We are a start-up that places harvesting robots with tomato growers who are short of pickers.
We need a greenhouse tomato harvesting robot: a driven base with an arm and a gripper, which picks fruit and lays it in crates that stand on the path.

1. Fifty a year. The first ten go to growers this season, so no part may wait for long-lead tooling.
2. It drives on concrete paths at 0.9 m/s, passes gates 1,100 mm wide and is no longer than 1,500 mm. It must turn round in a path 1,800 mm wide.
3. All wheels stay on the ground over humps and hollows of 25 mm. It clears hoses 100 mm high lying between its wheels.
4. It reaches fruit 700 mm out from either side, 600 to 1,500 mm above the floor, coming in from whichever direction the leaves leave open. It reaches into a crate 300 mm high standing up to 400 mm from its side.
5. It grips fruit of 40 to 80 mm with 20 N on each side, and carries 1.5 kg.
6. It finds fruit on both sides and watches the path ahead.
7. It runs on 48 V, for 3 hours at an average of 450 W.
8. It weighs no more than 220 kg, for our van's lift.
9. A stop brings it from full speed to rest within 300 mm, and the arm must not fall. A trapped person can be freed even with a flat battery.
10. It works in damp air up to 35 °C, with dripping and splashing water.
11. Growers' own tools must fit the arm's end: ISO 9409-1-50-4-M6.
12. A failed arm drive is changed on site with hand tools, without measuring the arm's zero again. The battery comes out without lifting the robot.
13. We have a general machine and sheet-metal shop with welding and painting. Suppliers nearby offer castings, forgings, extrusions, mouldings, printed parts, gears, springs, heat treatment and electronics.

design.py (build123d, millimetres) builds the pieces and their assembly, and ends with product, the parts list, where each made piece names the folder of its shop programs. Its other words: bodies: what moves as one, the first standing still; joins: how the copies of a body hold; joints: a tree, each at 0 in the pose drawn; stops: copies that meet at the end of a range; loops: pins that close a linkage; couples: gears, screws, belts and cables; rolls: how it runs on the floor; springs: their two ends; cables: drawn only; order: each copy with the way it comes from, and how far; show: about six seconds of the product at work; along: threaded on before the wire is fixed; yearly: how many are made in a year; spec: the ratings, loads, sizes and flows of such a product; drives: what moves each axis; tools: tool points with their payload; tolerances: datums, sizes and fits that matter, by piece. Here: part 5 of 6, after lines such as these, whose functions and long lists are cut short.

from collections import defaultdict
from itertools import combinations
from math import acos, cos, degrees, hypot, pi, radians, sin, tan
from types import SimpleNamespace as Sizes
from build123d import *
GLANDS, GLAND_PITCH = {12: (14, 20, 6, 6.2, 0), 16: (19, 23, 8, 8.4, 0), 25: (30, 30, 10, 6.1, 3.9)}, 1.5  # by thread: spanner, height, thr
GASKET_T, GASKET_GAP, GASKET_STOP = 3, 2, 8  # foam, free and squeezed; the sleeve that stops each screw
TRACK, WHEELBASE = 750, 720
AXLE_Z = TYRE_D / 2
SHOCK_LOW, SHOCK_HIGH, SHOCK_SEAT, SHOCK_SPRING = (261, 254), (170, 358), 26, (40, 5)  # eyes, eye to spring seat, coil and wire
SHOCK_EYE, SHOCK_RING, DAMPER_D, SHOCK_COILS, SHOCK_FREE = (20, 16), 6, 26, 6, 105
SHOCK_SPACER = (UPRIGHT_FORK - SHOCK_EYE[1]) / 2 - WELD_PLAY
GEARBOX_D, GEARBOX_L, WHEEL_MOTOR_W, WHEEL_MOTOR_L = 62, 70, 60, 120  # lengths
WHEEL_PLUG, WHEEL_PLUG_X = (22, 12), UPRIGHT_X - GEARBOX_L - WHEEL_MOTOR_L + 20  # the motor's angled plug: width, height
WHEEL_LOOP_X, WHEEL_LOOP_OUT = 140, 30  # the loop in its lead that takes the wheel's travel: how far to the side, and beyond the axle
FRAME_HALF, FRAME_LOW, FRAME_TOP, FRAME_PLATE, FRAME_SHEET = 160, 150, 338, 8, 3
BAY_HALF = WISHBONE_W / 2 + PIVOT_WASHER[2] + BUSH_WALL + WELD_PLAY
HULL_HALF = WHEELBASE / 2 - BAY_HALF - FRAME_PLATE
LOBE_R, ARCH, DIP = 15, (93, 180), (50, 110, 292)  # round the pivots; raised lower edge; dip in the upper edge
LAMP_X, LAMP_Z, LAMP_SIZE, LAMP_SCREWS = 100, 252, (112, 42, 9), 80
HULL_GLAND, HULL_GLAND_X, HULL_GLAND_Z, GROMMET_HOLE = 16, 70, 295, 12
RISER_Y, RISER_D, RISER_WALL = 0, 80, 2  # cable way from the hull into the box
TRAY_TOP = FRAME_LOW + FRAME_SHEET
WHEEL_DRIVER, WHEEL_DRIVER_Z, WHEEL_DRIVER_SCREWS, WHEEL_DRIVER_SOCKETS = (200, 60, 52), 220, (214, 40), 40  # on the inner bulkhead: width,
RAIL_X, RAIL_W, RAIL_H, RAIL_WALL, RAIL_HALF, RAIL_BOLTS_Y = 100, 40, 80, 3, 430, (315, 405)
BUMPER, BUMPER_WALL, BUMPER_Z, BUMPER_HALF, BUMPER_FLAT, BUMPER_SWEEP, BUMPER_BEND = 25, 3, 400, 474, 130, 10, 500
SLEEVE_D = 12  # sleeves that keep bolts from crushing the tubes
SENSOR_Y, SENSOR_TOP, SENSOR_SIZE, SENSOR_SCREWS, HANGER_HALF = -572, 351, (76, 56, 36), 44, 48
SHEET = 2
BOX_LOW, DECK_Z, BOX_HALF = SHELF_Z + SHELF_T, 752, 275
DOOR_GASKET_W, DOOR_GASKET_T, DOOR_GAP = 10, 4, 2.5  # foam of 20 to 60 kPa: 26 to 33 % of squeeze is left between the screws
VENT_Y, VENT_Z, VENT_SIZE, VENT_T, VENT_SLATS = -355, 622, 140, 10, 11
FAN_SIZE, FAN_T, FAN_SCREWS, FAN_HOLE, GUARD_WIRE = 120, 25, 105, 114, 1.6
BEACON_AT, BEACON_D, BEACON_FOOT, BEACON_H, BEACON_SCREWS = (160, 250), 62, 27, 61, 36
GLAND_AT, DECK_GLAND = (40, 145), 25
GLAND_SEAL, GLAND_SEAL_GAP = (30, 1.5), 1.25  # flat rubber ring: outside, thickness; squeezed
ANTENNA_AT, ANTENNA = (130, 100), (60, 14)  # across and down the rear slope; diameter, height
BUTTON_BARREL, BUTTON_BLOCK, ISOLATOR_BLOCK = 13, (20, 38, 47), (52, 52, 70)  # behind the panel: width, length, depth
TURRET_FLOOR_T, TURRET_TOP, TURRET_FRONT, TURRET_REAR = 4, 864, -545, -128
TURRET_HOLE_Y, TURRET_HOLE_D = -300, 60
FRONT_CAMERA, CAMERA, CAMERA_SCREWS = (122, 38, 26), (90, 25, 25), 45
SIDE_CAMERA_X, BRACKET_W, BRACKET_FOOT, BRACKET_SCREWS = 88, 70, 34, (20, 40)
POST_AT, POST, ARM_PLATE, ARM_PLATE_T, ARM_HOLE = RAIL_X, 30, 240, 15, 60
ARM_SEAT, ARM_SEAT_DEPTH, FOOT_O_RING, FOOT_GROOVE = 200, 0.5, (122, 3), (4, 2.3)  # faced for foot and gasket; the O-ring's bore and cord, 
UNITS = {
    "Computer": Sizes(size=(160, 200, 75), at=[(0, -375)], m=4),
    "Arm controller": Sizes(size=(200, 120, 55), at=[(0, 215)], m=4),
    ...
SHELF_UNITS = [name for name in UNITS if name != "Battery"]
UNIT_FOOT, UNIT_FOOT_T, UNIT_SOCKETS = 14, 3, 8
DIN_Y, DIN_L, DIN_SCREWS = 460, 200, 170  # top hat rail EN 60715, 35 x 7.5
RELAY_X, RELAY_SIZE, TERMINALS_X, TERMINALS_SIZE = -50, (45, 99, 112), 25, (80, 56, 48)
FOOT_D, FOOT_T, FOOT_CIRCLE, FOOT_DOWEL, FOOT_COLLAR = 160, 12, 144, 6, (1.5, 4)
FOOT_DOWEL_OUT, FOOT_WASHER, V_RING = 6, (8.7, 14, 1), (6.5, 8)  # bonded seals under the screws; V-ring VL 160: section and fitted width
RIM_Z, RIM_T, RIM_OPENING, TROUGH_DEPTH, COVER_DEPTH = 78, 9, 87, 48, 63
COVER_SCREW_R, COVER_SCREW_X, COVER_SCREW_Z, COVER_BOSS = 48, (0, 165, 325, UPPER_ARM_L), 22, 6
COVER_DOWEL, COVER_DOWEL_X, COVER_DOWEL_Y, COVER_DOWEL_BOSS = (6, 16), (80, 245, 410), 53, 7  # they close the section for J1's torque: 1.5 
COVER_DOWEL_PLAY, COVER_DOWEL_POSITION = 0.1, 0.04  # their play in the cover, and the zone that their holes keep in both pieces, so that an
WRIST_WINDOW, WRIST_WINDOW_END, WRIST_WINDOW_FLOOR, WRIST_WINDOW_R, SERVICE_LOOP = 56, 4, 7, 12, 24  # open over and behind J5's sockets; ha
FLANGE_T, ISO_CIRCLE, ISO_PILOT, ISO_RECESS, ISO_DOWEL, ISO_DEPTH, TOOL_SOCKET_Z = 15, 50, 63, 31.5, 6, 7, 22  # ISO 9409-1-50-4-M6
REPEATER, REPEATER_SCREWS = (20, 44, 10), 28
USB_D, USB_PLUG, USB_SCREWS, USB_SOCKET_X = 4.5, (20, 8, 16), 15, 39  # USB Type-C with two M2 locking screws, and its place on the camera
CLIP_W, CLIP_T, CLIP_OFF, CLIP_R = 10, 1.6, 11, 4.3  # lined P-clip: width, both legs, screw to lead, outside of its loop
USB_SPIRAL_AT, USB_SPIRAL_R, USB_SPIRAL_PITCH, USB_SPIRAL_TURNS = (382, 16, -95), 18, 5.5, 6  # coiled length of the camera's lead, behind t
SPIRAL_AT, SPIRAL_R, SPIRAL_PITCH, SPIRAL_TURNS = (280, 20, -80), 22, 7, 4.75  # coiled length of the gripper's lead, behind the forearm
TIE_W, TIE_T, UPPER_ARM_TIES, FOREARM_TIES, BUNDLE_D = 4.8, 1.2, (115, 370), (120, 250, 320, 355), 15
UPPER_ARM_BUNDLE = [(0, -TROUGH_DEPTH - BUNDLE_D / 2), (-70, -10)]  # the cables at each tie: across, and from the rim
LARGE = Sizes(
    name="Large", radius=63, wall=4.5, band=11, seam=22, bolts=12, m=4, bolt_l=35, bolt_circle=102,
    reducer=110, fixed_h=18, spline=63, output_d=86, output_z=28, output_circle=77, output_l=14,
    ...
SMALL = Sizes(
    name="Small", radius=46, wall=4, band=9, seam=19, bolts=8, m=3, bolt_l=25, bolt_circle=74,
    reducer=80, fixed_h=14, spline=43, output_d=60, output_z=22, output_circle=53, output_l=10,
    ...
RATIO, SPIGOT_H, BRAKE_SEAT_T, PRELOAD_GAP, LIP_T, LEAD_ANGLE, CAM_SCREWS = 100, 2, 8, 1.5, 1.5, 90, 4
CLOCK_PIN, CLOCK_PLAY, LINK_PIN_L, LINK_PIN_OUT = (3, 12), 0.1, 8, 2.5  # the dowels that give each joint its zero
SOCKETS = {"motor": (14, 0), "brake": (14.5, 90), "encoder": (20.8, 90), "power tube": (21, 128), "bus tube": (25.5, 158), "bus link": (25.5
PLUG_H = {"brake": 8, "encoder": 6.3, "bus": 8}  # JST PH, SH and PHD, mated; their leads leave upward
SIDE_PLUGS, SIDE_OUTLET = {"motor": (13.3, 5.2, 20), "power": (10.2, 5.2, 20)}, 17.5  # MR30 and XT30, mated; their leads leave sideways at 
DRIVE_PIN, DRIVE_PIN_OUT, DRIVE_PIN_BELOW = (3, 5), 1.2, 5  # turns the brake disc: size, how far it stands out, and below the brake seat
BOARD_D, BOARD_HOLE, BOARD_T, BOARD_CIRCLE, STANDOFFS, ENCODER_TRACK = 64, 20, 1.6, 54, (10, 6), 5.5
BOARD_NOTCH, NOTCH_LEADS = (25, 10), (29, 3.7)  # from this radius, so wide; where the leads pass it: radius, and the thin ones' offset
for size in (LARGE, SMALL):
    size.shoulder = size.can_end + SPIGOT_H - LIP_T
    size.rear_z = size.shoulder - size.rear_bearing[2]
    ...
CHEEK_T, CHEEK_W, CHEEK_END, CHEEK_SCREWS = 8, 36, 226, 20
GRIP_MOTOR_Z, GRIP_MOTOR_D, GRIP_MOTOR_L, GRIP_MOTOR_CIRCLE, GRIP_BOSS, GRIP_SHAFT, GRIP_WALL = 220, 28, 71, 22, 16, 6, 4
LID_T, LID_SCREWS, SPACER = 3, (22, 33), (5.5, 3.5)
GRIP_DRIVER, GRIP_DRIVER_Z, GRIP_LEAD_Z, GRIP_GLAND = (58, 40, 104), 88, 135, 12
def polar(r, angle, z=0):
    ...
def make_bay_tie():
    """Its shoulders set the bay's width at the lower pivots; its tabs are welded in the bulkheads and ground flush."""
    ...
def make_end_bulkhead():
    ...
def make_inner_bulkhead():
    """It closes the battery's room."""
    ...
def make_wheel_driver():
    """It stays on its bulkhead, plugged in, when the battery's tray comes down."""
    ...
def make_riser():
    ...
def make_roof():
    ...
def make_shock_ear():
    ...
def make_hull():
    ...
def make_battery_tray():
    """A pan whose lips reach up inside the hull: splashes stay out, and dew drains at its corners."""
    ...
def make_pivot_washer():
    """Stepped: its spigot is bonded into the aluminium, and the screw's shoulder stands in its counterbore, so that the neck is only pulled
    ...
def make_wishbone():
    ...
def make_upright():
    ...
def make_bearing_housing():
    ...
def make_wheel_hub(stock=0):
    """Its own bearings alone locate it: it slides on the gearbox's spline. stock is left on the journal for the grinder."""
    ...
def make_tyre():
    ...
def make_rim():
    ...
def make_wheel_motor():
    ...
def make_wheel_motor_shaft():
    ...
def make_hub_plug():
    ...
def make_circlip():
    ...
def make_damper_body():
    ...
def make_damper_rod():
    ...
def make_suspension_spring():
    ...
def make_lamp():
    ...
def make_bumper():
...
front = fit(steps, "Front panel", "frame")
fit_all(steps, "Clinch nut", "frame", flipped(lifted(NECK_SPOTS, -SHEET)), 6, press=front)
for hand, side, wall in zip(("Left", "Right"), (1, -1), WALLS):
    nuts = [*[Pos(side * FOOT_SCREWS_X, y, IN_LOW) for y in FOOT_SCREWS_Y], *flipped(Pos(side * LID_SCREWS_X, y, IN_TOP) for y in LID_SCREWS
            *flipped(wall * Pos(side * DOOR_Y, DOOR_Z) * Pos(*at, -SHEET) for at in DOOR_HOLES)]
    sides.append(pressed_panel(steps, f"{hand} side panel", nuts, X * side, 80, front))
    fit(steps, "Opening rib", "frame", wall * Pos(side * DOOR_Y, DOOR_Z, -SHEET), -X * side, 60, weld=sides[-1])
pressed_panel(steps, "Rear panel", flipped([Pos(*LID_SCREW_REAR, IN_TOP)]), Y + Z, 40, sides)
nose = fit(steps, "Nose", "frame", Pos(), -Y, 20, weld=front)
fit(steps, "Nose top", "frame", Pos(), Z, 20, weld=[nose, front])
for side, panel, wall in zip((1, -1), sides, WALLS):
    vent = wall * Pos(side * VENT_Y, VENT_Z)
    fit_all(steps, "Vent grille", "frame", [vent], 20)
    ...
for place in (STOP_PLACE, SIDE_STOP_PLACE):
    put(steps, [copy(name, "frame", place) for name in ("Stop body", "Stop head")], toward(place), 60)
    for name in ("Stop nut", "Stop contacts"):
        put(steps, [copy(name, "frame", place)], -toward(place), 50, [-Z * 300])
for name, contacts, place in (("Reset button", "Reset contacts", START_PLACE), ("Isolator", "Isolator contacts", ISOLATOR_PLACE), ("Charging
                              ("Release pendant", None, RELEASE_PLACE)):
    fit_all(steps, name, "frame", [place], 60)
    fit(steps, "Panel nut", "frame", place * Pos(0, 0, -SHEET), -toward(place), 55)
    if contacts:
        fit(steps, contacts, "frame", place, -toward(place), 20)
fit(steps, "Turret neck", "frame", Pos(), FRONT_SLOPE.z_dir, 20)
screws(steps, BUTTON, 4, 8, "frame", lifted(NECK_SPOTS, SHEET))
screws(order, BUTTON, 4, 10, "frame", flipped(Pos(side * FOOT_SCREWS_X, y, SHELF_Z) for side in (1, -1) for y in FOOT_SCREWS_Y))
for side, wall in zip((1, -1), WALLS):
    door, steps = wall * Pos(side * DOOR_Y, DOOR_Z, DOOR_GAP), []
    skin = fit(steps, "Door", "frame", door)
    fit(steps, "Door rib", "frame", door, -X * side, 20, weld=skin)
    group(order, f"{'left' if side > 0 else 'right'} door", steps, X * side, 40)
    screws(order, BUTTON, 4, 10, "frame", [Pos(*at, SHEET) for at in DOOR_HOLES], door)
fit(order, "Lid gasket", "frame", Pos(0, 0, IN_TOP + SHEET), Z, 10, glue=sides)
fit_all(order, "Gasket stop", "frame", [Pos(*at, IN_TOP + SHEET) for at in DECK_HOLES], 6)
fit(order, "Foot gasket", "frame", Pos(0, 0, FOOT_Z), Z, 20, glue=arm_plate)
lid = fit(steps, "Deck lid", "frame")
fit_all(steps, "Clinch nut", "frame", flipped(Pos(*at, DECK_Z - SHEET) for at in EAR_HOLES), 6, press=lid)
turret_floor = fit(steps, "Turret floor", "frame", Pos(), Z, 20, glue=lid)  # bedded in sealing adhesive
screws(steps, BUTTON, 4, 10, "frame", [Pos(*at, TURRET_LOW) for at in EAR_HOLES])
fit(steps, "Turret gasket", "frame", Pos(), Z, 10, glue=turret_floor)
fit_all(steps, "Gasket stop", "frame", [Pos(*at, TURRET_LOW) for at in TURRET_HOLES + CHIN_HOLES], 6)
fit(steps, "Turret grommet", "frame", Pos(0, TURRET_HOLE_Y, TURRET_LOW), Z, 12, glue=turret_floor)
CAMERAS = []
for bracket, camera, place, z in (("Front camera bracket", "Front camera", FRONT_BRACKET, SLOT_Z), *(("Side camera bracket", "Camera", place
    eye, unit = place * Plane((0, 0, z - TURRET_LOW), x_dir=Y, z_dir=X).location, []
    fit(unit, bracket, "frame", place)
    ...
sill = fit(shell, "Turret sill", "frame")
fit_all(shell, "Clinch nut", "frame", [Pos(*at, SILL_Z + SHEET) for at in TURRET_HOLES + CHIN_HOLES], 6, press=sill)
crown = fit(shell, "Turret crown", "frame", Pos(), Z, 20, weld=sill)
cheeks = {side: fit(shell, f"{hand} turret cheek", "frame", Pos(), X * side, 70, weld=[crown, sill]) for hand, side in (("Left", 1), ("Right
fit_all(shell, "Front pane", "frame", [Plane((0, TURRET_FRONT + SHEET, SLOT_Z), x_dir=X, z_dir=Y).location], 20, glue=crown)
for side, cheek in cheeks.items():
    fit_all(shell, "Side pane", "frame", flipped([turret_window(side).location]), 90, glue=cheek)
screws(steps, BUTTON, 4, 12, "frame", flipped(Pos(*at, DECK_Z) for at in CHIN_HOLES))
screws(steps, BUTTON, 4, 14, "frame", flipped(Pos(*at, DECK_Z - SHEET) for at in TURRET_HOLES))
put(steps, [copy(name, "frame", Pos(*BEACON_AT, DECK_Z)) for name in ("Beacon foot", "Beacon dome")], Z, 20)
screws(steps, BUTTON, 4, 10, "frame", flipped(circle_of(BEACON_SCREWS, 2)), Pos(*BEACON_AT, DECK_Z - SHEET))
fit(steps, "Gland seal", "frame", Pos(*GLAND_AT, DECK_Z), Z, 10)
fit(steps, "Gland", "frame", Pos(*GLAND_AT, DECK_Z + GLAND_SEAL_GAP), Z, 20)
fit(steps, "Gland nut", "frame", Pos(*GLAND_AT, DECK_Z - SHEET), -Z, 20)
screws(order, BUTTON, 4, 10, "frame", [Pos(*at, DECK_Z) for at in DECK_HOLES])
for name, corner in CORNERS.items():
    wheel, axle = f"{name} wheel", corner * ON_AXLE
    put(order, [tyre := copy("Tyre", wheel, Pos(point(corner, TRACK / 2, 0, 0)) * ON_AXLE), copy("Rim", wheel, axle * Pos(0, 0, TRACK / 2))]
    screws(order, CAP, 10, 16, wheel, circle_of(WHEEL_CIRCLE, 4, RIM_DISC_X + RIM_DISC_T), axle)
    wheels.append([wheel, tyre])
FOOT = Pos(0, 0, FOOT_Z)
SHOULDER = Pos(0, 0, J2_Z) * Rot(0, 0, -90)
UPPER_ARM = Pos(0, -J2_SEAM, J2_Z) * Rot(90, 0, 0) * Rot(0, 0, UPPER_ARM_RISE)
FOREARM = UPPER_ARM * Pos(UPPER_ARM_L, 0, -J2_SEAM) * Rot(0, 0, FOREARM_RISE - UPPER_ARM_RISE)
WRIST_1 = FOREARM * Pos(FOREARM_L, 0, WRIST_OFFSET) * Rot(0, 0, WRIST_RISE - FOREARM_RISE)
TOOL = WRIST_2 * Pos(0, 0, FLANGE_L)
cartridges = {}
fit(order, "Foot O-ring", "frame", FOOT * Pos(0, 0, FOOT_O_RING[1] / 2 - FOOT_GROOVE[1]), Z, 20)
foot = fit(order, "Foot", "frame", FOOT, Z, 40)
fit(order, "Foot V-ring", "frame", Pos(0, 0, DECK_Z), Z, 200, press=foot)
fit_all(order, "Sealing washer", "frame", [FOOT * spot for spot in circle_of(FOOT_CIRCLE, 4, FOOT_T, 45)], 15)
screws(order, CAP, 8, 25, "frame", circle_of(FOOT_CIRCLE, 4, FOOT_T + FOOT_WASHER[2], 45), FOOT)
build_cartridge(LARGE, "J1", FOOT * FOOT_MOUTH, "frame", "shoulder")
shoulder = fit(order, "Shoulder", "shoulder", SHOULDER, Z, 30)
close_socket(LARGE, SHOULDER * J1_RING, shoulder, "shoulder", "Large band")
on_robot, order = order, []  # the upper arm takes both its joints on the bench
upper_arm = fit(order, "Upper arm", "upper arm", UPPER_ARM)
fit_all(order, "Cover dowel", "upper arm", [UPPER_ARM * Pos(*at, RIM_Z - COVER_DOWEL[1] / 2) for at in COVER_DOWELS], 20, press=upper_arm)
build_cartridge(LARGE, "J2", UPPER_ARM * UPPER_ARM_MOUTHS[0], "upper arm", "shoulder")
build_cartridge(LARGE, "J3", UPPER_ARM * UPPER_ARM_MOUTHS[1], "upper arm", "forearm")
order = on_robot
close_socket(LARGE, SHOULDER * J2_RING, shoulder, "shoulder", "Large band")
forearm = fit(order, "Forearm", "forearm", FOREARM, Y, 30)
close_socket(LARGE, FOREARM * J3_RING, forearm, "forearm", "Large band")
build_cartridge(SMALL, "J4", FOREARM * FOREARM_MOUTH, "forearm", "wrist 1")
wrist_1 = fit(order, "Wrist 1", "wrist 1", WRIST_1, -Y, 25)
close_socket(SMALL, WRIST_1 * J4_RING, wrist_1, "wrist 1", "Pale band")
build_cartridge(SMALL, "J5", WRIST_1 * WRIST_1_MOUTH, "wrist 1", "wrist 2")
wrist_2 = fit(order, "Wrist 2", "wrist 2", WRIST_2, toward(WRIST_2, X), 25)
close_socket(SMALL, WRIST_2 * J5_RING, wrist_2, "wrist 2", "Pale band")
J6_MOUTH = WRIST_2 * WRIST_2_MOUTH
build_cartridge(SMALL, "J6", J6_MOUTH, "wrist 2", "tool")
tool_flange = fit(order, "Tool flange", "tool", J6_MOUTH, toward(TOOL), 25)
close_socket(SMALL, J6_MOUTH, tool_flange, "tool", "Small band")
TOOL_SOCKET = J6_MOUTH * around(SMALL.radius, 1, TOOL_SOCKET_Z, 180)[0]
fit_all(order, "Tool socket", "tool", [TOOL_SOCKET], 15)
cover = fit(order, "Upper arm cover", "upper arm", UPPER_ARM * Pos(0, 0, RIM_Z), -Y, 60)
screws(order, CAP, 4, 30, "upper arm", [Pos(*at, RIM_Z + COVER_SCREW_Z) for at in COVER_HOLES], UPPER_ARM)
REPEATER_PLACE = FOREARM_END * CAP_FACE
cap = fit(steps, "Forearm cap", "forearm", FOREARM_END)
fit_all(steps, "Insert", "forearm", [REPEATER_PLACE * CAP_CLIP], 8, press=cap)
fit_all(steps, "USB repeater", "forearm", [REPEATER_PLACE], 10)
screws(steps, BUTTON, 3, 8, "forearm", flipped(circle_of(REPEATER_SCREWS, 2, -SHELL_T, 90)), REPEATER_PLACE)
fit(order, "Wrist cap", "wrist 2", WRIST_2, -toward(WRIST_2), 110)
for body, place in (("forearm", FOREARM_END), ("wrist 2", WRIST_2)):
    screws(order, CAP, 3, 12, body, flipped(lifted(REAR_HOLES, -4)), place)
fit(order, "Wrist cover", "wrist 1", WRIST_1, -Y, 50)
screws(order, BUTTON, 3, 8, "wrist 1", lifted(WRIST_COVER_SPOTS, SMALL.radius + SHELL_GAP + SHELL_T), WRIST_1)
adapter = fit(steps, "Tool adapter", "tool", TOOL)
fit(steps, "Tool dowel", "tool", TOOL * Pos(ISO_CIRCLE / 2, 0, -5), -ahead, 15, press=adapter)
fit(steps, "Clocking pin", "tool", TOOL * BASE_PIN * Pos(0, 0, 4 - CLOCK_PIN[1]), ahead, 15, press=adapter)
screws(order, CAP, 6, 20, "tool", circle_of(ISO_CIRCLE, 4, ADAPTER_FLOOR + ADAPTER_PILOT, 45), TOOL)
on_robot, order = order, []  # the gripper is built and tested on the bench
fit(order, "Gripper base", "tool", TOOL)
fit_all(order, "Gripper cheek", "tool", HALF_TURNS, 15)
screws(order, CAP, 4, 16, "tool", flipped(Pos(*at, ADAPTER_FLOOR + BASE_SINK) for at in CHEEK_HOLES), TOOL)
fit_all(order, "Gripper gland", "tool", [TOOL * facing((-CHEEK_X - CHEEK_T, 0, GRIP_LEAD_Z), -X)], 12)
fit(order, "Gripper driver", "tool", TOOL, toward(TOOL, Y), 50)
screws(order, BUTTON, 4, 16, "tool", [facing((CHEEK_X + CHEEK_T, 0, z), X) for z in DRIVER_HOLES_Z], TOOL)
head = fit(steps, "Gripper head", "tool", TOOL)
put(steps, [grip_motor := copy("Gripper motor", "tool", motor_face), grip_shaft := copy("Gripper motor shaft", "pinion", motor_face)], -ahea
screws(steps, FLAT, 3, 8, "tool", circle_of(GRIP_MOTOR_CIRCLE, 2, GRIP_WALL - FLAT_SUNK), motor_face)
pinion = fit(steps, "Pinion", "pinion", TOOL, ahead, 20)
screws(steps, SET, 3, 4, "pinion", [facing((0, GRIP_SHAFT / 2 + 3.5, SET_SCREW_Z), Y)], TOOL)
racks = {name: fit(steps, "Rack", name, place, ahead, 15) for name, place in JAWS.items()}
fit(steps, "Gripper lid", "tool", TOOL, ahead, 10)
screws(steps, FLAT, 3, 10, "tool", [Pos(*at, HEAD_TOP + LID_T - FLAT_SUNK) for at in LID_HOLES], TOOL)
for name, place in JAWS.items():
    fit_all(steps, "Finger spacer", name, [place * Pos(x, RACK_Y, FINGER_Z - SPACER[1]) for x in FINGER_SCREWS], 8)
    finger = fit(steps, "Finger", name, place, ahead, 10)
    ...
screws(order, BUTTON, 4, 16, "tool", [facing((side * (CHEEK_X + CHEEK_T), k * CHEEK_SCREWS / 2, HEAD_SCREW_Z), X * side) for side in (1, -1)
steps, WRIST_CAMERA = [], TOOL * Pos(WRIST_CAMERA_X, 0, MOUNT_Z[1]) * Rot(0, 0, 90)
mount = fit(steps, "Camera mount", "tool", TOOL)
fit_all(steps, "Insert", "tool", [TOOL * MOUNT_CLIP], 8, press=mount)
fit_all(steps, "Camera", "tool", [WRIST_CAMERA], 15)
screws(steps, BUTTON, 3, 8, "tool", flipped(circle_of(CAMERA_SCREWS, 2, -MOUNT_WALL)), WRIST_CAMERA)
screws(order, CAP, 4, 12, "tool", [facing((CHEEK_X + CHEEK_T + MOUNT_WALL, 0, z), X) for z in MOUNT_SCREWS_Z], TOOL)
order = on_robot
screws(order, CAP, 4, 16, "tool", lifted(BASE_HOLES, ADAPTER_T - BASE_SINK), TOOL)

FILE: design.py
# The camera's lead: both plugs are screwed on, and clips take every pull before it reaches them
for body, socket in (("forearm", REPEATER_PLACE * REPEATER_SOCKET), ("tool", WRIST_CAMERA * CAMERA_SOCKET)):
    fit_all(order, "USB plug", body, [socket], 15)
    screws(order, CAP, 2, 20, body, lifted(USB_HOLES, USB_PLUG[2]), socket)
for body, place, length in (("forearm", REPEATER_PLACE * CAP_CLIP, 6), ("tool", TOOL * CHEEK_CLIP, 8), ("tool", TOOL * MOUNT_CLIP, 6)):
    fit_all(order, "Lead clip", body, [place], 15)
    screws(order, BUTTON, 4, length, body, [Pos(0, 0, CLIP_T)], place)

for name, body, link, place in (
        *((name, "upper arm", cover, UPPER_ARM * Plane.YZ.location * Pos(0, RIM_Z, x)) for name, x in zip(("Lower arm tie", "Upper arm tie"), UPPER_ARM_TIES)),
        *((f"{nth} forearm tie", "forearm", forearm, FOREARM * Plane.YZ.location * Pos(0, 0, x)) for nth, x in zip(("First", "Second", "Third", "Fourth"), FOREARM_TIES))):
    order.append({"put": [tie := copy(name, body, place)], "in_place": "tied"})
    joins.append([tie, link, "tie"])

# ================================================================ cables
# Rails
#   48 V, 70 A (105 A for seconds): battery (120 A for 10 s) - its connector - isolator - main fuse - two contactors in series - branch fuses, on 10 mm2 cores
#   From the branch fuses, on 4 mm2 by the terminal block: 20 A to the arm controller, 25 A to each of two wheel drivers (2 x 10 A, 2 x 18 A peak)
#   48 V, 15 A (25 A for a second), from the arm controller: the six joints, on a twisted pair of FEP cores, 1.5 mm2 as far as J3 and 1 mm2 beyond
#   48 V, 2 A, the stop line: fuse block - two instant contacts of the safety relay - arm controller - bus lead; it alone feeds the joints' brakes (0.8 A in all)
#   24 V, the wheels' stop leads: its converter - an instant contact of the safety relay for each channel - both wheel drivers; they alone feed the safe torque off inputs and the wheels' brakes (1.4 A in all)
#   48 V, 1 A, the release: back-up supply - the safety relay's NC contact - terminal block - four buttons; it lives only in a stop, also with the battery flat or isolated
#   48 V, 10 A each, fused ahead of the contactors: both converters, and the charging socket
#   24 V, 10 A, from its converter: computer, chassis controller, safety relay, stop receiver, both fans, the back-up supply's charger
#   24 V, 2 A each, from the chassis controller: lamps, beacon, range sensor, gripper driver
#   12 V, 5 A, from its converter: router, USB repeater
#   5 V: the turret's cameras by USB from the computer, the wrist camera from the repeater. 12 V and 3.3 V: each joint's logic and encoder, from the joints' 48 V by its driver board
# The red and black 6 mm cables of the 70 A rail are single cores; every other cable is drawn as one round lead, with its return and all its cores inside
# Drivers and inputs
#   J1 to J6: motor (12.5 A, 18 A peak, on 1.5 mm2; wrists 4 A, 9 A peak, on 0.5 mm2), brake and twin encoder each have a lead to the joint's own driver board
#   48 V and the eight-core bus lead (CAN, stop line, its return, four release cores) run from the arm controller from board to board, through the cable tubes; CAN ends in the tool socket's terminating cap
#   Each board takes its release from pin 5: the leads to J2, J3 and J4 each bring the next core there, and J4 to J6 share one
#   Wheels: one hybrid lead each (phases, brake, encoder) to the front or rear wheel driver, which has CAN from the chassis controller and its stop lead from the safety relay
#   Gripper motor and its encoder: gripper driver, which has 24 V and CAN from the chassis controller by the grey outer lead. Braking resistor: the arm controller's chopper
#   Both stop buttons, the radio stop's receiver and the reset button: safety relay. It opens the stop line and the wheels' stop leads at once, so that all ten brakes close whatever feeds the rail,
#   and drops both contactors 0.5 s later: until then the joints' motors slow and hold the arm. The gripper keeps its hold
#   Release buttons for J1, J2, J3 and the wrist: while one is held, it feeds the stop line and its own core, which lifts that brake alone; the contactors stay open, and the boards short the phases, so that a link sinks slowly
#   Router and stop receiver: a coaxial lead each to the antenna on the rear slope

RED, DARK, GREY, PALE, ORANGE, VIOLET, YELLOW = (f"{colour} rubber" for colour in ("#b0201c", "#121315", "#8f9598", "#e9e8df", "#d9701a", "#5a3f8f", "#e0c020"))
BEND = 3.6  # bend radius in diameters


def on(body, place, *points):
    return [(body, point(place, *at)) for at in points]


def laid(d, finish, corners):
    """A cable in straight runs with round corners; corners lists bodies and points."""
    ways = [(b - a).normalized() for (_, a), (_, b) in zip(corners, corners[1:])]
    through = [(*corners[0], ways[0])]
    for (body, at), before, after in zip(corners[1:], ways, ways[1:]):
        lead = BEND * d * tan(radians(before.get_angle(after)) / 2)
        through += [(body, at - before * lead, before), (body, at + after * lead, after)] if lead > 0.5 else [(body, at, after)]
    through.append((*corners[-1], ways[-1]))
    kept = through[:1] + [b for a, b in zip(through, through[1:]) if (b[1] - a[1]).dot(a[2]) > 1]
    cables.append({"d": d, "finish": finish, "through": [[body, numbers(at), numbers(way)] for body, at, way in kept[:-1] + through[-1:]]})


def draped(d, finish, points):
    """A cable that runs smoothly through its points."""
    spots = [at for _, at in points]
    ways = [((at - a).normalized() if at != a else Vector()) + ((b - at).normalized() if at != b else Vector()) for a, at, b in zip(spots[:1] + spots, spots, spots[1:] + spots[-1:])]
    cables.append({"d": d, "finish": finish, "through": [[body, numbers(at), numbers(way.normalized())] for (body, at), way in zip(points, ways)]})


def lead_level(j, kind, d):
    """Where a lead runs across a joint's driver board."""
    return j.board_z - BOARD_T - (SIDE_OUTLET if kind in SIDE_PLUGS else PLUG_H[kind] + BEND * d)


def plugged(joint, socket, d):
    """From a plug on a joint's driver board to its lead's level."""
    c, kind = cartridges[joint], socket.split()[0]
    level = lead_level(c.j, kind, d)
    return on(c.fixed, c.at, *[polar(*SOCKETS[socket], z) for z in ([level] if kind in SIDE_PLUGS else [level + BEND * d, level])])


def through_tube(joint, kind, d):
    """From the board's socket, over its middle and out through the cable tube."""
    c, start = cartridges[joint], plugged(joint, f"{kind} tube", d)
    side = (d / 2 + 0.2, 45 if kind == "power" else 225)
    return start + on(c.fixed, c.at, polar(*side, lead_level(c.j, kind, d)), polar(*side, c.j.shaft_end)) + on(c.moving, c.at, polar(*side, c.j.web_top - 8))


def past_board(joint, socket, d, across, *start):
    """From inside a joint, through the boards' notch and back into a socket; start lists radius, offset across and height."""
    c = cartridges[joint]
    return on(c.fixed, c.at * Rot(0, 0, LEAD_ANGLE), *start, (NOTCH_LEADS[0], across, lead_level(c.j, socket, d))) + plugged(joint, socket, d)[::-1]


for name, c in cartridges.items():
    j, (r, aside), under = c.j, NOTCH_LEADS, c.j.reader_z - BOARD_T
    laid(j.lead_d, ORANGE, past_board(name, "motor", j.lead_d, 0, (j.lead_r, 0, j.stack_z - j.stack - j.winding), (j.lead_r, 0, j.brake_z - 4), (r, 0, j.reader_z)))
    laid(1.2, RED, past_board(name, "brake", 1.2, aside, (r, aside, j.brake_end)))
    laid(0.6, PALE, past_board(name, "encoder", 0.6, -aside, (r - 6, -aside, under), (r - 6, -aside, under - 2.5), (r, -aside, under - 2.5)))

def unit(name, x=0, nth=0):
    """A socket on top of a cased unit."""
    at = UNITS[name].at[nth]
    return Vector(at[0] + x, at[1], (BOX_LOW if name in SHELF_UNITS else TRAY_TOP) + UNITS[name].size[2] + UNIT_SOCKETS)


def rail_unit(x, size, y=0):
    return Vector(x, DIN_Y + y, BOX_LOW + 4.5 + size[2])


def wired(d, finish, start, end, level, *via):
    """A cable in the box: up from start, along the level through via (x, y), and down to end; start and end are points, or lists of points from the terminal on."""
    start, end = ([Vector(p) for p in (side if isinstance(side, list) else [side])] for side in (start, end))
    along = [Vector(*at, level) for at in ((start[-1].X, start[-1].Y), *via, (end[-1].X, end[-1].Y))]
    laid(d, finish, [("frame", at) for at in start + along + end[::-1]])


def behind(place, depth, x=0, lead=25):
    """The terminal at the back of a panel part."""
    return [point(place, x, 0, -depth), point(place, x, 0, -depth - lead)]


# Each chain: its size as far as J3 and beyond, where it drops from J1's board, and at which angle it passes a wrist's board
for kind, d, slim, finish, side, drop, passing in (("power", 4, 3, RED, -1, (2, -12), 218), ("bus", 3, 3, VIOLET, 1, polar(*SOCKETS["bus link"])[:2], 176)):
    y, link = side * (d / 2 + 0.2), f"{kind} link"
    first = plugged("J1", link, d)[:1] + on("frame", cartridges["J1"].at, (*drop, lead_level(LARGE, kind, d))) + on("frame", FOOT, (*drop, 40), (3 * y, 0, 0))
    wired(d, finish, [at for _, at in first], unit("Arm controller", 3 * y), 650)
    laid(d, finish, through_tube("J1", kind, d) + on("shoulder", SHOULDER, (0, y, 0)) + through_tube("J2", kind, d)[::-1])
    laid(d, finish, plugged("J2", link, d) + plugged("J3", link, d)[::-1])
    up_to = lambda joint: on(cartridges[joint].fixed, cartridges[joint].at, (-37, y, SMALL.can_end), polar(37, passing, lead_level(SMALL, kind, slim))) + plugged(joint, link, slim)[::-1]
    laid(slim, finish, through_tube("J3", kind, slim) + on("forearm", FOREARM, (0, y, 0)) + up_to("J4"))
    corner = plugged("J5", link, slim)
    turn = (WRIST_1.inverse() * Pos(corner[-1][1])).position
    away, z = SERVICE_LOOP * (-1 if turn.Y > 0 else 1), -44 + 2 * side  # the loop lets J5 be plugged with its cartridge drawn out of the wrist
    loop = [(0, y, z), (SERVICE_LOOP, y, z), (SERVICE_LOOP, away, z), (-SERVICE_LOOP, away, z), (turn.X, turn.Y, z)]
    laid(slim, finish, through_tube("J4", kind, slim) + on("wrist 1", WRIST_1, *loop) + corner[::-1])
    laid(slim, finish, through_tube("J5", kind, slim) + up_to("J6"))
laid(2.5, VIOLET, through_tube("J6", "bus", 2.5) + on("tool", J6_MOUTH, (0, 0, TOOL_SOCKET_Z)) + on("tool", TOOL_SOCKET, (0, 0, -8)))

LANE = POST_AT + POST / 2 + 25
TERMINAL = lambda x, y=0: rail_unit(TERMINALS_X + x, TERMINALS_SIZE, y)
RELAY = lambda y, x=-11: rail_unit(RELAY_X + x, RELAY_SIZE, y)
GLAND_MOUTH = HULL_HALF + FRAME_PLATE + GLANDS[HULL_GLAND][1]
for k, finish in ((1, RED), (-1, DARK)):
    wired(6, finish, unit("Battery", 7 * k), unit("Battery connector", -10 - 4 * k), 520 - 4 * k)
    wired(6, finish, unit("Battery connector", 10 + 4 * k), behind(ISOLATOR_PLACE, ISOLATOR_BLOCK[2], 18 * k, 26), 600 + 4 * k, (LANE + 12 + 5 * k, 0), (LANE + 12 + 5 * k, 330))
    wired(6, finish, behind(ISOLATOR_PLACE, ISOLATOR_BLOCK[2], 6 * k, 50), unit("Fuse block", 9 + 4 * k), 580 + 4 * k, (LANE + 75 + 5 * k, 330), (LANE + 75 + 5 * k, -90))
    wired(6, finish, unit("Fuse block", -9 + 4 * k), unit("Contactor", -12 + 4 * k), 520)
    wired(6, finish, unit("Contactor", 12 + 4 * k), unit("Contactor", 12 + 4 * k, 1), 520)
    wired(6, finish, unit("Contactor", -12 + 4 * k, 1), unit("Branch fuse block", -16 + 3 * k), 525)
for k in range(3):
    wired(9, ORANGE, unit("Branch fuse block", -2 + 10 * k), TERMINAL(32, 10 * k - 10), 530 + 10 * k, (LANE + 38 + 10 * k, 330))
wired(9, ORANGE, TERMINAL(12), unit("Arm controller", 45), 525)
wired(5, PALE, unit("Arm controller", -60), unit("Braking resistor"), 515)
for nth, side in enumerate((-1, 1)):
    driver = lambda x: Vector(x, side * (HULL_HALF - WHEEL_DRIVER_SOCKETS), WHEEL_DRIVER_Z + WHEEL_DRIVER[1] / 2 + UNIT_SOCKETS)
    up_riser = lambda start, x, y: [start, Vector(start.X, start.Y, HULL_GLAND_Z), Vector(x, side * y, HULL_GLAND_Z)]
    wired(9, ORANGE, up_riser(driver(-18), -18, 17), TERMINAL(-8 + 6 * side), 555 + 6 * side, (-LANE - 6 * side, side * 17), (-LANE - 6 * side, 330))
    wired(4, VIOLET, up_riser(driver(12), 14, 24), unit("Chassis controller", -22 + 3 * side), 620 + 3 * side, (LANE, side * 24), (LANE, -260))
    wired(5, YELLOW, up_riser(driver(36), 24, 12), RELAY(-24 + 6 * side, 11), 566 + 3 * side, (LANE - 8, side * 12), (LANE - 8, 330))
    for hand in (1, -1):
        motor = Vector(hand * (WHEEL_PLUG_X + WHEEL_PLUG[0] / 2), side * WHEELBASE / 2, AXLE_Z + (WHEEL_MOTOR_W + WHEEL_PLUG[1]) / 2)
        body, end = f"{('front', 'rear')[nth]} {'left' if hand > 0 else 'right'} upright", driver(hand * HULL_GLAND_X)
        far_x, far_y = hand * WHEEL_LOOP_X, motor.Y + side * WHEEL_LOOP_OUT
        laid(8, ORANGE, on(body, Pos(), motor, (far_x, motor.Y, motor.Z))
             + on("frame", Pos(), *[(x, y, HULL_GLAND_Z) for x, y in ((far_x, far_y), (end.X, far_y), (end.X, side * GLAND_MOUTH), (end.X, end.Y))], end))
        lamp, x, z = side * (WHEELBASE / 2 + BAY_HALF + FRAME_PLATE), hand * 1.6, HULL_GLAND_Z + 1.6
        way = [(hand * LAMP_X, lamp, LAMP_Z), (hand * LAMP_X, lamp - side * 22, LAMP_Z), (x, side * (GLAND_MOUTH + 40), z), (x, side * GLAND_MOUTH, z), (x, side * HULL_HALF, z), (x, side * 14, z)]
        wired(3, DARK, way, unit("Chassis controller", -8 + 4 * side + 2 * hand), 632 + 4 * side + 2 * hand, (LANE, side * 14), (LANE, -260))
way = [(0, SENSOR_Y + SENSOR_SIZE[1] / 2, SENSOR_TOP - 24), (0, -WHEELBASE / 2 - 100, DIP[2] + 20), (0, -WHEELBASE / 2 - 45, DIP[2] + 15),
       *[(0, y, HULL_GLAND_Z - 1.6) for y in (-GLAND_MOUTH - 25, -GLAND_MOUTH, -HULL_HALF, -26)]]
wired(4, GREY, way, unit("Chassis controller", 4), 645, (LANE, -26), (LANE, -260))
wired(3, DARK, Vector(*BEACON_AT, DECK_Z), unit("Chassis controller", 10), 655)
for k, name in enumerate(("Converter 24 V", "Converter 12 V")):
    wired(5, RED, unit("Fuse block", -2 + 4 * k), unit(name, 26), 500 + 8 * k, *[(-LANE - 14, -160)] * k)
wired(6, RED, behind(CHARGER_PLACE, 30, 0, 30), unit("Fuse block"), 570, (-110, 380), (LANE + 60, 330), (LANE + 60, -90))
supply = lambda k: unit("Converter 24 V", -28 + 6 * k)
wired(5, RED, supply(8), unit("Computer", -65), 535)
wired(4, RED, supply(7), unit("Chassis controller", 18), 545, (LANE, -200))
wired(4, RED, supply(0), RELAY(-30), 585, (-LANE - 68, 330))
for k, side in enumerate((-1, 1)):
    fan = Vector(side * (IN_X - FAN_T), VENT_Y + FAN_SIZE / 2 - 4, VENT_Z - 36)
    wired(4, DARK, [fan, fan - X * side * 20], supply(1 + k), 555 + 5 * k)
    wired(3, DARK, RELAY(-18 + 8 * k), unit("Contactor", 0, k), 590 + 4 * k, (LANE + 40, 330))
wired(4, RED, unit("Converter 12 V", -20), unit("Router", -20), 520)
wired(4, YELLOW, behind(STOP_PLACE, BUTTON_BLOCK[2], 5, 18), RELAY(12), 575)
wired(4, YELLOW, behind(SIDE_STOP_PLACE, BUTTON_BLOCK[2], 0, 18), RELAY(19), 600, (-LANE - 80, -200), (-LANE - 80, 330))
wired(4, YELLOW, unit("Stop receiver", 10), RELAY(33), 565)
wired(4, RED, supply(3), unit("Stop receiver", -10), 575)
wired(3, RED, unit("Fuse block", 16), RELAY(-2), 612, (LANE + 62, 330))
wired(3, RED, RELAY(5), unit("Arm controller", -45), 570)
wired(4, RED, supply(4), unit("Release supply", 20), 545, (-LANE - 56, 345))
wired(3, RED, unit("Release supply", -20), RELAY(10, 11), 558)
wired(3, RED, RELAY(20, 11), TERMINAL(-32, 10), 556)
wired(4, DARK, behind(RELEASE_PLACE, BUTTON_BARREL, 0, 52), TERMINAL(-24), 604)
wired(4, DARK, TERMINAL(-32, -10), unit("Arm controller", 20), 515)
wired(3, DARK, behind(ANTENNA_PLACE, BUTTON_BARREL, 3, 30), unit("Router", 0), 640, (-LANE - 30, 310), (-LANE - 30, -200))
wired(3, DARK, behind(ANTENNA_PLACE, BUTTON_BARREL, -3, 30), unit("Stop receiver", 22), 625)
wired(4, DARK, behind(START_PLACE, BUTTON_BLOCK[2], 0, 18), RELAY(26), 580)
wired(5, GREY, unit("Computer", -55), unit("Router", 20), 545)
wired(5, GREY, unit("Computer", -45), unit("Arm controller", -30), 610, (-LANE, -200), (-LANE, 160))
wired(4, VIOLET, unit("Computer", 65), unit("Chassis controller", 25), 530)
for eye, size, x, shift in zip(CAMERAS, (FRONT_CAMERA, CAMERA, CAMERA), (0, 12, -12), (1, -1, 1)):
    plug = [point(eye, shift * (BRACKET_W / 2 + 4), 0, z) for z in (0, -25)]
    wired(4, DARK, plug + [Vector(x, TURRET_HOLE_Y, plug[0].Z)], unit("Computer", x), 600)

# Outside the arm: the wrist camera's lead, the gripper's lead and the repeater's supply, in one bundle. Its loop behind the foot gives J1 its whole range
tie_1, tie_2 = ((x, y, RIM_Z + z) for x, (y, z) in zip(UPPER_ARM_TIES, UPPER_ARM_BUNDLE))
BUNDLE = [*on("frame", Pos(), *[(*GLAND_AT, DECK_Z + z) for z in (-55, -12, 32, 62)], (22, 162, 858), (-32, 200, 888), (-90, 185, 900), (-100, 105, 918)), *on("shoulder", Pos(), (-88, 10, 950), (-98, -40, 1020)),
          *on("upper arm", UPPER_ARM, (50, 62, 0), (tie_1[0] - 18, 5, tie_1[2] - 2), (tie_1[0] + 18, -4, tie_1[2] - 1), (215, -58, 32), (300, -82, 58), tie_2, (430, -86, 74), (495, -100, 90), (535, -76, 116),
              (502, -46, 143), (440, -42, 147), (400, -70, 122), (378, -88, 70), (376, -50, 16), (395, 30, -12)),
          *on("forearm", FOREARM, (70, 76, 14), *[(x, forearm_radius(x) + BUNDLE_D / 2, 0) for x in FOREARM_TIES[:3]])]


def strand(angle):
    """One of the three cables in the bundle."""
    across, points, spots = X, [], [at for _, at in BUNDLE]
    for (body, at), a, b in zip(BUNDLE, spots[:1] + spots, spots[1:] + spots[-1:]):
        way = (b - a).normalized()
        across = (across - way * across.dot(way)).normalized()
        points.append((body, at + across.rotate(Axis((0, 0, 0), way), angle) * GLANDS[DECK_GLAND][4]))
    return points


def from_box(start, level, *via):
    return [("frame", Vector(at)) for at in (start, start + Z * 30, *[(*at, level) for at in via])]


REPEATER_AT = lambda x, y: (x, y, REPEATER[2] / 2)
# The gripper's lead is a spiral cord behind its last tie: it gives 600 more for the whole of J4, J5 and both turns of J6
SPIRAL = [(SPIRAL_AT[0] + SPIRAL_PITCH * angle / 360, SPIRAL_AT[1] + SPIRAL_R * cos(radians(angle)), SPIRAL_AT[2] - SPIRAL_R * sin(radians(angle))) for angle in range(0, round(360 * SPIRAL_TURNS) + 1, 45)]
draped(6, GREY, from_box(unit("Chassis controller", -28), 650, (LANE + 50, -230), (LANE + 45, 60), (100, 172)) + strand(0)[:-1]
       + on("forearm", FOREARM, (274, 56, -28), *SPIRAL, (312, 62, -48), (308, 95, 0), (307, 128, 48), (314, 185, 72), (335, 250, 80), (390, 298, 80), (470, 307, 80))
       + on("tool", TOOL, (-140, 25, 172), (-90, 0, GRIP_LEAD_Z), (-CHEEK_X - CHEEK_T - GLANDS[GRIP_GLAND][1], 0, GRIP_LEAD_Z), (CHEEK_X - GRIP_DRIVER[0], 0, GRIP_LEAD_Z)))
last_tie = lambda z: (FOREARM_TIES[3], forearm_radius(FOREARM_TIES[3]) + BUNDLE_D / 2, z)
draped(6, DARK, from_box(unit("Computer", 30), 640, (70, -290), (LANE + 15, -120), (LANE + 10, 90), (85, 150)) + strand(120)
       + on("forearm", FOREARM, last_tie(-3), (395, 74, -28), (412, 72, -66)) + on("forearm", REPEATER_PLACE, REPEATER_AT(-4, -45), REPEATER_AT(-4, -REPEATER[1] / 2)))
draped(5, PALE, from_box(unit("Converter 12 V", 0), 630, (-LANE - 10, 70), (-LANE + 20, 150), (-30, 150)) + strand(240)
       + on("forearm", FOREARM, last_tie(3), (392, 62, 30), (402, 100, 55), (414, 146, 52), (436, 148, 22), (436, 110, -20), (428, 78, -62)) + on("forearm", REPEATER_PLACE, REPEATER_AT(5, -45), REPEATER_AT(5, -REPEATER[1] / 2)))
# So is the camera's lead behind its first clip: it gives 600 more between the clips
USB_SPIRAL = [(USB_SPIRAL_AT[0] - USB_SPIRAL_PITCH * angle / 360, USB_SPIRAL_AT[1] + USB_SPIRAL_R * sin(radians(angle)), USB_SPIRAL_AT[2] + USB_SPIRAL_R * cos(radians(angle))) for angle in range(45, 360 * USB_SPIRAL_TURNS + 1, 45)]
clipped = lambda body, place, way: on(body, place, *[(way * k * CLIP_W, CLIP_OFF, CLIP_R) for k in (-1, 0, 1)])
from_plug = lambda body, socket: on(body, socket, (0, 0, USB_PLUG[2]), (0, 0, USB_PLUG[2] + 4))
draped(USB_D, DARK, from_plug("forearm", REPEATER_PLACE * REPEATER_SOCKET) + on("forearm", REPEATER_PLACE, (-5, 58, 6), (-19, 64, 7), (-33, 56, 8), (-34, 36, 9)) + clipped("forearm", REPEATER_PLACE * CAP_CLIP, -1)
       + on("forearm", FOREARM, *USB_SPIRAL, (345, 56, -64), (340, 100, -14), (324, 140, 55), (380, 208, 80), (437, 275, 70), (503, 288, 70))
       + on("tool", TOOL, (-108, 28, 194), (-76, 18, 196), (-56, 12, 179)) + clipped("tool", TOOL * CHEEK_CLIP, -1)
       + on("tool", TOOL, (-53, 14, 118), (-42, 28, 88), (-12, 34, 56), (30, 34, 44), (68, 28, 58), (87, 23, 86)) + clipped("tool", TOOL * MOUNT_CLIP, 1) + from_plug("tool", WRIST_CAMERA * CAMERA_SOCKET)[::-1])
laid(2, RED, on("tool", TOOL, (0, 0, GRIP_DRIVER_Z + GRIP_DRIVER[2] / 2), (0, 0, GRIP_MOTOR_Z - GRIP_MOTOR_L)))


def dowel_pattern(rim, into):
    """The cover dowels' six reamed holes, held from the rim's face and from the first and last of them."""
    spots = [[x, y, rim + into] for x, y in COVER_DOWELS]
    return {"datums": [[COVER_SCREW_X[1], LARGE.radius - 2, rim], spots[0], spots[-1]], "features": [{"at": at, "size": "H7", "position": COVER_DOWEL_POSITION} for at in spots]}


def placed(piece, shape):
    return [place * shape for place in places[piece]]


if __name__ == "__main__":
    assembly = Compound(children=[
        *placed("Hull", make_hull()),  # Hull
        *placed("Riser", make_riser()),  # Riser
        *placed("Inner bulkhead", make_inner_bulkhead()),  # Inner bulkhead
        *placed("Roof", make_roof()),  # Roof
        *placed("Bay tie", make_bay_tie()),  # Bay tie
        *placed("End bulkhead", make_end_bulkhead()),  # End bulkhead
        *placed("Shock ear", make_shock_ear()),  # Shock ear

        *placed("Riser grommet", make_grommet(70, RISER_D - 2 * RISER_WALL, 10, 2)),  # Riser grommet
        *placed("Pivot bush", make_bush()),  # Pivot bush
        *placed("Hull gland", make_gland(HULL_GLAND)),  # Hull gland
        *placed("Plate grommet", make_grommet(9, GROMMET_HOLE, FRAME_PLATE, 1)),  # Plate grommet
        *placed("Lamp", make_lamp()),  # Lamp
        *placed("Wishbone", make_wishbone()),  # Wishbone
        *placed("Shoulder screw", make_shoulder_screw()),  # Shoulder screw
        *placed("Upright", make_upright()),  # Upright
        *placed("Wheel motor", make_wheel_motor()),  # Wheel motor
        *placed("Wheel motor shaft", make_wheel_motor_shaft()),  # Wheel motor shaft
        *placed("Pivot washer", make_pivot_washer()),  # Pivot washer
        *placed("Bearing housing", make_bearing_housing()),  # Bearing housing
        *placed("Bearing 6006 inner ring", make_bearing_ring((30, 55, 13), outer=False)),  # Bearing 6006 inner ring
        *placed("Bearing 6006 outer ring", make_bearing_ring((30, 55, 13), outer=True)),  # Bearing 6006 outer ring
        *placed("Wheel hub", make_wheel_hub()),  # Wheel hub
        *placed("Circlip", make_circlip()),  # Circlip
        *placed("Hub plug", make_hub_plug()),  # Hub plug
        *placed("Damper body", make_damper_body()),  # Damper body
        *placed("Damper rod", make_damper_rod()),  # Damper rod
        *placed("Suspension spring", make_suspension_spring()),  # Suspension spring
        *placed("Spring ring", make_sleeve(DAMPER_D, SHOCK_SPRING[0] + 2, SHOCK_RING)),  # Spring ring
        *placed("Eye spacer", make_sleeve(8.2, 12, SHOCK_SPACER)),  # Eye spacer
        *placed("Lock nut", make_lock_nut()),  # Lock nut
        *placed("Box stay", make_box_stay()),  # Box stay
        *placed("Battery tray", make_battery_tray()),  # Battery tray
        *placed("Large clinch nut", make_clinch_nut(6)),  # Large clinch nut
        *placed("Clinch nut", make_clinch_nut(4)),  # Clinch nut
        *placed("Battery", make_cased_unit(UNITS["Battery"])),  # Battery
        *placed("Wheel driver", make_wheel_driver()),  # Wheel driver
        *placed("Shelf", make_shelf()),  # Shelf
        *placed("Deck rail", make_deck_rail()),  # Deck rail
        *placed("Long sleeve", make_sleeve(8.4, SLEEVE_D, RAIL_H - RAIL_WALL)),  # Long sleeve
        *placed("Rail sleeve", make_sleeve(8.4, SLEEVE_D, RAIL_W - RAIL_WALL)),  # Rail sleeve
        *placed("Post", make_post()),  # Post
        *placed("Brace", make_brace()),  # Brace
        *placed("Arm plate", make_arm_plate()),  # Arm plate
        *placed("Foot dowel", make_dowel(FOOT_DOWEL, 20)),  # Foot dowel
        *placed("Bumper", make_bumper()),  # Bumper
        *placed("Front stub", make_front_stub()),  # Front stub
        *placed("Rivet nut", make_rivet_nut()),  # Rivet nut
        *placed("Stub sleeve", make_sleeve(8.4, SLEEVE_D, BUMPER - BUMPER_WALL)),  # Stub sleeve
        *placed("Tube plug", make_tube_plug()),  # Tube plug
        *placed("Rear stub", make_rear_stub()),  # Rear stub
        *placed("Sensor hanger", make_sensor_hanger()),  # Sensor hanger
        *placed("Range sensor", make_range_sensor()),  # Range sensor
        *placed("Sensor window", make_sensor_window()),  # Sensor window
        *placed("Computer", make_cased_unit(UNITS["Computer"])),  # Computer
        *placed("Arm controller", make_cased_unit(UNITS["Arm controller"])),  # Arm controller
        *placed("Chassis controller", make_cased_unit(UNITS["Chassis controller"])),  # Chassis controller
        *placed("Router", make_cased_unit(UNITS["Router"])),  # Router
        *placed("Converter 24 V", make_cased_unit(UNITS["Converter 24 V"])),  # Converter 24 V
        *placed("Converter 12 V", make_cased_unit(UNITS["Converter 12 V"])),  # Converter 12 V
        *placed("Braking resistor", make_cased_unit(UNITS["Braking resistor"])),  # Braking resistor
        *placed("Fuse block", make_cased_unit(UNITS["Fuse block"])),  # Fuse block
        *placed("Contactor", make_cased_unit(UNITS["Contactor"])),  # Contactor
        *placed("Branch fuse block", make_cased_unit(UNITS["Branch fuse block"])),  # Branch fuse block
        *placed("Stop receiver", make_cased_unit(UNITS["Stop receiver"])),  # Stop receiver
        *placed("Battery connector", make_cased_unit(UNITS["Battery connector"])),  # Battery connector
        *placed("Mounting rail", make_din_rail()),  # Mounting rail
        *placed("Safety relay", make_rail_unit(RELAY_SIZE)),  # Safety relay
        *placed("Terminal block", make_rail_unit(TERMINALS_SIZE)),  # Terminal block
        *placed("Front panel", make_front_panel()),  # Front panel
        *placed("Left side panel", make_left_side_panel()),  # Left side panel
        *placed("Right side panel", make_right_side_panel()),  # Right side panel
        *placed("Rear panel", make_rear_panel()),  # Rear panel
        *placed("Nose", make_nose()),  # Nose
        *placed("Nose top", make_nose_top()),  # Nose top
        *placed("Vent grille", make_vent_grille()),  # Vent grille
        *placed("Fan", make_fan()),  # Fan
        *placed("Fan guard", make_fan_guard()),  # Fan guard
        *placed("Door gasket", make_door_gasket()),  # Door gasket
        *placed("Gasket stop", make_sleeve(4.3, GASKET_STOP, GASKET_GAP)),  # Gasket stop
        *placed("Stop body", make_stop_body()),  # Stop body
        *placed("Stop head", make_stop_head()),  # Stop head
        *placed("Stop nut", make_stop_nut()),  # Stop nut
        *placed("Stop contacts", make_stop_contacts()),  # Stop contacts
        *placed("Reset button", make_panel_part([(29, 8), (22, 4)])),  # Reset button
        *placed("Panel nut", make_panel_nut(22, 27)),  # Panel nut
        *placed("Reset contacts", make_contact_block(*BUTTON_BLOCK)),  # Reset contacts
        *placed("Release pendant", make_release_pendant()),  # Release pendant
        *placed("Release supply", make_cased_unit(UNITS["Release supply"])),  # Release supply
        *placed("Isolator", make_panel_part([(44, 8), (30, 16)])),  # Isolator
        *placed("Isolator contacts", make_contact_block(*ISOLATOR_BLOCK)),  # Isolator contacts
        *placed("Charging socket", make_panel_part([(32, 4), (27, 12)], 30)),  # Charging socket
        *placed("Antenna", make_panel_part([ANTENNA])),  # Antenna
        *placed("Turret neck", make_turret_neck()),  # Turret neck
        *placed("Door", make_door()),  # Door
        *placed("Door rib", make_door_rib()),  # Door rib
        *placed("Opening rib", make_opening_rib()),  # Opening rib
        *placed("Door stop", make_sleeve(4.3, GASKET_STOP, DOOR_GAP)),  # Door stop
        *placed("Lid gasket", make_lid_gasket()),  # Lid gasket
        *placed("Foot gasket", make_foot_gasket()),  # Foot gasket
        *placed("Deck lid", make_deck_lid()),  # Deck lid
        *placed("Turret floor", make_turret_floor()),  # Turret floor
        *placed("Turret gasket", make_turret_gasket()),  # Turret gasket
        *placed("Turret sill", make_turret_sill()),  # Turret sill
        *placed("Turret grommet", make_grommet(54, TURRET_HOLE_D, TURRET_FLOOR_T + SHEET, 2)),  # Turret grommet
        *placed("Front camera bracket", make_front_camera_bracket()),  # Front camera bracket
        *placed("Front camera", make_camera(FRONT_CAMERA)),  # Front camera
        *placed("Side camera bracket", make_side_camera_bracket()),  # Side camera bracket
        *placed("Camera", make_camera(CAMERA)),  # Camera
        *placed("Turret crown", make_turret_crown()),  # Turret crown
        *placed("Left turret cheek", make_left_turret_cheek()),  # Left turret cheek
        *placed("Right turret cheek", make_right_turret_cheek()),  # Right turret cheek
        *placed("Front pane", make_front_pane()),  # Front pane
        *placed("Side pane", make_side_pane()),  # Side pane
        *placed("Beacon foot", make_beacon_foot()),  # Beacon foot
        *placed("Beacon dome", make_beacon_dome()),  # Beacon dome
        *placed("Gland", make_gland(DECK_GLAND)),  # Gland
        *placed("Gland nut", make_panel_nut(DECK_GLAND, 32)),  # Gland nut
        *placed("Gland seal", make_sleeve(DECK_GLAND, *GLAND_SEAL)),  # Gland seal
        *placed("Tyre", make_tyre()),  # Tyre
        *placed("Rim", make_rim()),  # Rim
        *placed("Foot", make_foot()),  # Foot
        *placed("Foot O-ring", make_o_ring(*FOOT_O_RING)),  # Foot O-ring
        *placed("Foot V-ring", make_v_ring()),  # Foot V-ring
        *placed("Sealing washer", make_sleeve(*FOOT_WASHER)),  # Sealing washer
        *placed("Large motor housing", make_motor_housing(LARGE)),  # Large motor housing
        *placed("Large O-ring", make_o_ring(LARGE.pilot - 2.6, 1.5)),  # Large O-ring
        *placed("Bearing 6809 inner ring", make_bearing_ring((45, 58, 7), outer=False)),  # Bearing 6809 inner ring
        *placed("Bearing 6809 outer ring", make_bearing_ring((45, 58, 7), outer=True)),  # Bearing 6809 outer ring
        *placed("Large stator", make_stator(LARGE)),  # Large stator
        *placed("Large rotor shaft", make_rotor_shaft(LARGE)),  # Large rotor shaft
        *placed("Large rotor", make_rotor(LARGE)),  # Large rotor
        *placed("Large brake seat", make_brake_seat(LARGE)),  # Large brake seat
        *placed("Large lead grommet", make_grommet(LARGE.lead_d + 0.2, LARGE.lead_hole, BRAKE_SEAT_T + SPIGOT_H, 0)),  # Large lead grommet
        *placed("Large snap ring", make_snap_ring(LARGE)),  # Large snap ring
        *placed("Clocking pin", make_dowel(*CLOCK_PIN)),  # Clocking pin
        *placed("Link pin", make_dowel(CLOCK_PIN[0], LINK_PIN_L)),  # Link pin
        *placed("Large wave washer", make_wave_washer(LARGE)),  # Large wave washer
        *placed("Bearing 6807 inner ring", make_bearing_ring((35, 47, 7), outer=False)),  # Bearing 6807 inner ring
        *placed("Bearing 6807 outer ring", make_bearing_ring((35, 47, 7), outer=True)),  # Bearing 6807 outer ring
        *placed("Drive pin", make_dowel(*DRIVE_PIN)),  # Drive pin
        *placed("Large brake", make_brake(LARGE)),  # Large brake
        *placed("Large brake disc", make_brake_disc(LARGE)),  # Large brake disc
        *placed("Large flexspline", make_flexspline(LARGE)),  # Large flexspline
        *placed("Large circular spline", make_circular_spline(LARGE)),  # Large circular spline
        *placed("Large wave generator", make_wave_generator(LARGE)),  # Large wave generator
        *placed("Bearing 6705 inner ring", make_bearing_ring((25, 32, 4), outer=False)),  # Bearing 6705 inner ring
        *placed("Bearing 6705 outer ring", make_bearing_ring((25, 32, 4), outer=True)),  # Bearing 6705 outer ring
        *placed("Large motor encoder ring", make_encoder_ring(LARGE.rear_bearing[0])),  # Large motor encoder ring
        *placed("Large cable tube", make_cable_tube(LARGE)),  # Large cable tube
        *placed("Large output encoder ring", make_encoder_ring(LARGE.tube_bearing[0])),  # Large output encoder ring
        *placed("Long standoff", make_standoff(STANDOFFS[0])),  # Long standoff
        *placed("Large encoder reader", make_encoder_reader(LARGE)),  # Large encoder reader
        *placed("Short standoff", make_standoff(STANDOFFS[1])),  # Short standoff
        *placed("Driver board", make_driver_board()),  # Driver board
        *placed("Motor plug", make_side_plug("motor")),  # Motor plug
        *placed("Power plug", make_side_plug("power")),  # Power plug
        *placed("Heat block", make_heat_block()),  # Heat block
        *placed("Heat pad", make_heat_pad()),  # Heat pad
        *placed("Large output flange", make_output_flange(LARGE)),  # Large output flange
        *placed("Large flange plug", make_flange_plug(LARGE)),  # Large flange plug
        *placed("Shoulder", make_shoulder()),  # Shoulder
        *placed("Large band", make_band(LARGE)),  # Large band
        *placed("Upper arm", make_upper_arm()),  # Upper arm
        *placed("Cover dowel", make_dowel(*COVER_DOWEL)),  # Cover dowel
        *placed("Forearm", make_forearm()),  # Forearm
        *placed("Small motor housing", make_motor_housing(SMALL)),  # Small motor housing
        *placed("Small O-ring", make_o_ring(SMALL.pilot - 2.6, 1.5)),  # Small O-ring
        *placed("Bearing 6806 inner ring", make_bearing_ring((30, 42, 7), outer=False)),  # Bearing 6806 inner ring
        *placed("Bearing 6806 outer ring", make_bearing_ring((30, 42, 7), outer=True)),  # Bearing 6806 outer ring
        *placed("Small stator", make_stator(SMALL)),  # Small stator
        *placed("Small rotor shaft", make_rotor_shaft(SMALL)),  # Small rotor shaft
        *placed("Small rotor", make_rotor(SMALL)),  # Small rotor
        *placed("Small brake seat", make_brake_seat(SMALL)),  # Small brake seat
        *placed("Lead grommet", make_grommet(SMALL.lead_d + 0.2, SMALL.lead_hole, BRAKE_SEAT_T + SPIGOT_H, 0)),  # Lead grommet
        *placed("Small snap ring", make_snap_ring(SMALL)),  # Small snap ring
        *placed("Small wave washer", make_wave_washer(SMALL)),  # Small wave washer
        *placed("Bearing 6805 inner ring", make_bearing_ring((25, 37, 7), outer=False)),  # Bearing 6805 inner ring
        *placed("Bearing 6805 outer ring", make_bearing_ring((25, 37, 7), outer=True)),  # Bearing 6805 outer ring
        *placed("Small brake", make_brake(SMALL)),  # Small brake
        *placed("Small brake disc", make_brake_disc(SMALL)),  # Small brake disc
        *placed("Small flexspline", make_flexspline(SMALL)),  # Small flexspline
        *placed("Small circular spline", make_circular_spline(SMALL)),  # Small circular spline
        *placed("Small wave generator", make_wave_generator(SMALL)),  # Small wave generator
        *placed("Bearing 6702 inner ring", make_bearing_ring((15, 21, 4), outer=False)),  # Bearing 6702 inner ring
        *placed("Bearing 6702 outer ring", make_bearing_ring((15, 21, 4), outer=True)),  # Bearing 6702 outer ring
        *placed("Small motor encoder ring", make_encoder_ring(SMALL.rear_bearing[0])),  # Small motor encoder ring
        *placed("Small cable tube", make_cable_tube(SMALL)),  # Small cable tube
        *placed("Small output encoder ring", make_encoder_ring(SMALL.tube_bearing[0])),  # Small output encoder ring
        *placed("Small encoder reader", make_encoder_reader(SMALL)),  # Small encoder reader
        *placed("Small output flange", make_output_flange(SMALL)),  # Small output flange
        *placed("Small flange plug", make_flange_plug(SMALL)),  # Small flange plug
        *placed("Wrist 1", make_wrist_1()),  # Wrist 1
        *placed("Pale band", make_band(SMALL)),  # Pale band
        *placed("Wrist 2", make_wrist_2()),  # Wrist 2
        *placed("Tool flange", make_tool_flange()),  # Tool flange
        *placed("Small band", make_band(SMALL)),  # Small band
        *placed("Tool socket", make_tool_socket()),  # Tool socket
        *placed("Upper arm cover", make_upper_arm_cover()),  # Upper arm cover
        *placed("Forearm cap", make_forearm_cap()),  # Forearm cap
        *placed("Wrist cap", make_wrist_cap()),  # Wrist cap
        *placed("USB repeater", make_usb_repeater()),  # USB repeater
        *placed("USB plug", make_usb_plug()),  # USB plug
        *placed("Lead clip", make_lead_clip()),  # Lead clip
        *placed("Insert", make_insert()),  # Insert
        *placed("Wrist cover", make_wrist_cover()),  # Wrist cover
        *placed("Tool adapter", make_tool_adapter()),  # Tool adapter
        *placed("Tool dowel", make_dowel(ISO_DOWEL, 12)),  # Tool dowel
        *placed("Gripper base", make_gripper_base()),  # Gripper base
        *placed("Gripper gland", make_gland(GRIP_GLAND)),  # Gripper gland
        *placed("Gripper cheek", make_gripper_cheek()),  # Gripper cheek
        *placed("Gripper driver", make_gripper_driver()),  # Gripper driver
        *placed("Gripper head", make_gripper_head()),  # Gripper head
        *placed("Gripper motor", make_gripper_motor()),  # Gripper motor
        *placed("Gripper motor shaft", make_gripper_motor_shaft()),  # Gripper motor shaft
        *placed("Pinion", make_pinion()),  # Pinion
        *placed("Rack", make_rack()),  # Rack
        *placed("Gripper lid", make_gripper_lid()),  # Gripper lid
        *placed("Finger spacer", make_sleeve(3.2, *SPACER)),  # Finger spacer
        *placed("Finger", make_finger()),  # Finger
        *placed("Finger pad", make_finger_pad()),  # Finger pad
        *placed("Camera mount", make_camera_mount()),  # Camera mount
        *placed("Lower arm tie", make_upper_arm_tie(UPPER_ARM_BUNDLE[0])),  # Lower arm tie
        *placed("Upper arm tie", make_upper_arm_tie(UPPER_ARM_BUNDLE[1])),  # Upper arm tie
        *placed("First forearm tie", make_forearm_tie(FOREARM_TIES[0])),  # First forearm tie
        *placed("Second forearm tie", make_forearm_tie(FOREARM_TIES[1])),  # Second forearm tie
        *placed("Third forearm tie", make_forearm_tie(FOREARM_TIES[2])),  # Third forearm tie
        *placed("Fourth forearm tie", make_forearm_tie(FOREARM_TIES[3])),  # Fourth forearm tie
        *placed("Button screw M3x6", make_screw(BUTTON, 3, 6)),  # Button screw M3x6
        *placed("Button screw M3x8", make_screw(BUTTON, 3, 8)),  # Button screw M3x8
        *placed("Button screw M4x6", make_screw(BUTTON, 4, 6)),  # Button screw M4x6
        *placed("Button screw M4x8", make_screw(BUTTON, 4, 8)),  # Button screw M4x8
        *placed("Button screw M4x10", make_screw(BUTTON, 4, 10)),  # Button screw M4x10
        *placed("Button screw M4x12", make_screw(BUTTON, 4, 12)),  # Button screw M4x12
        *placed("Button screw M4x14", make_screw(BUTTON, 4, 14)),  # Button screw M4x14
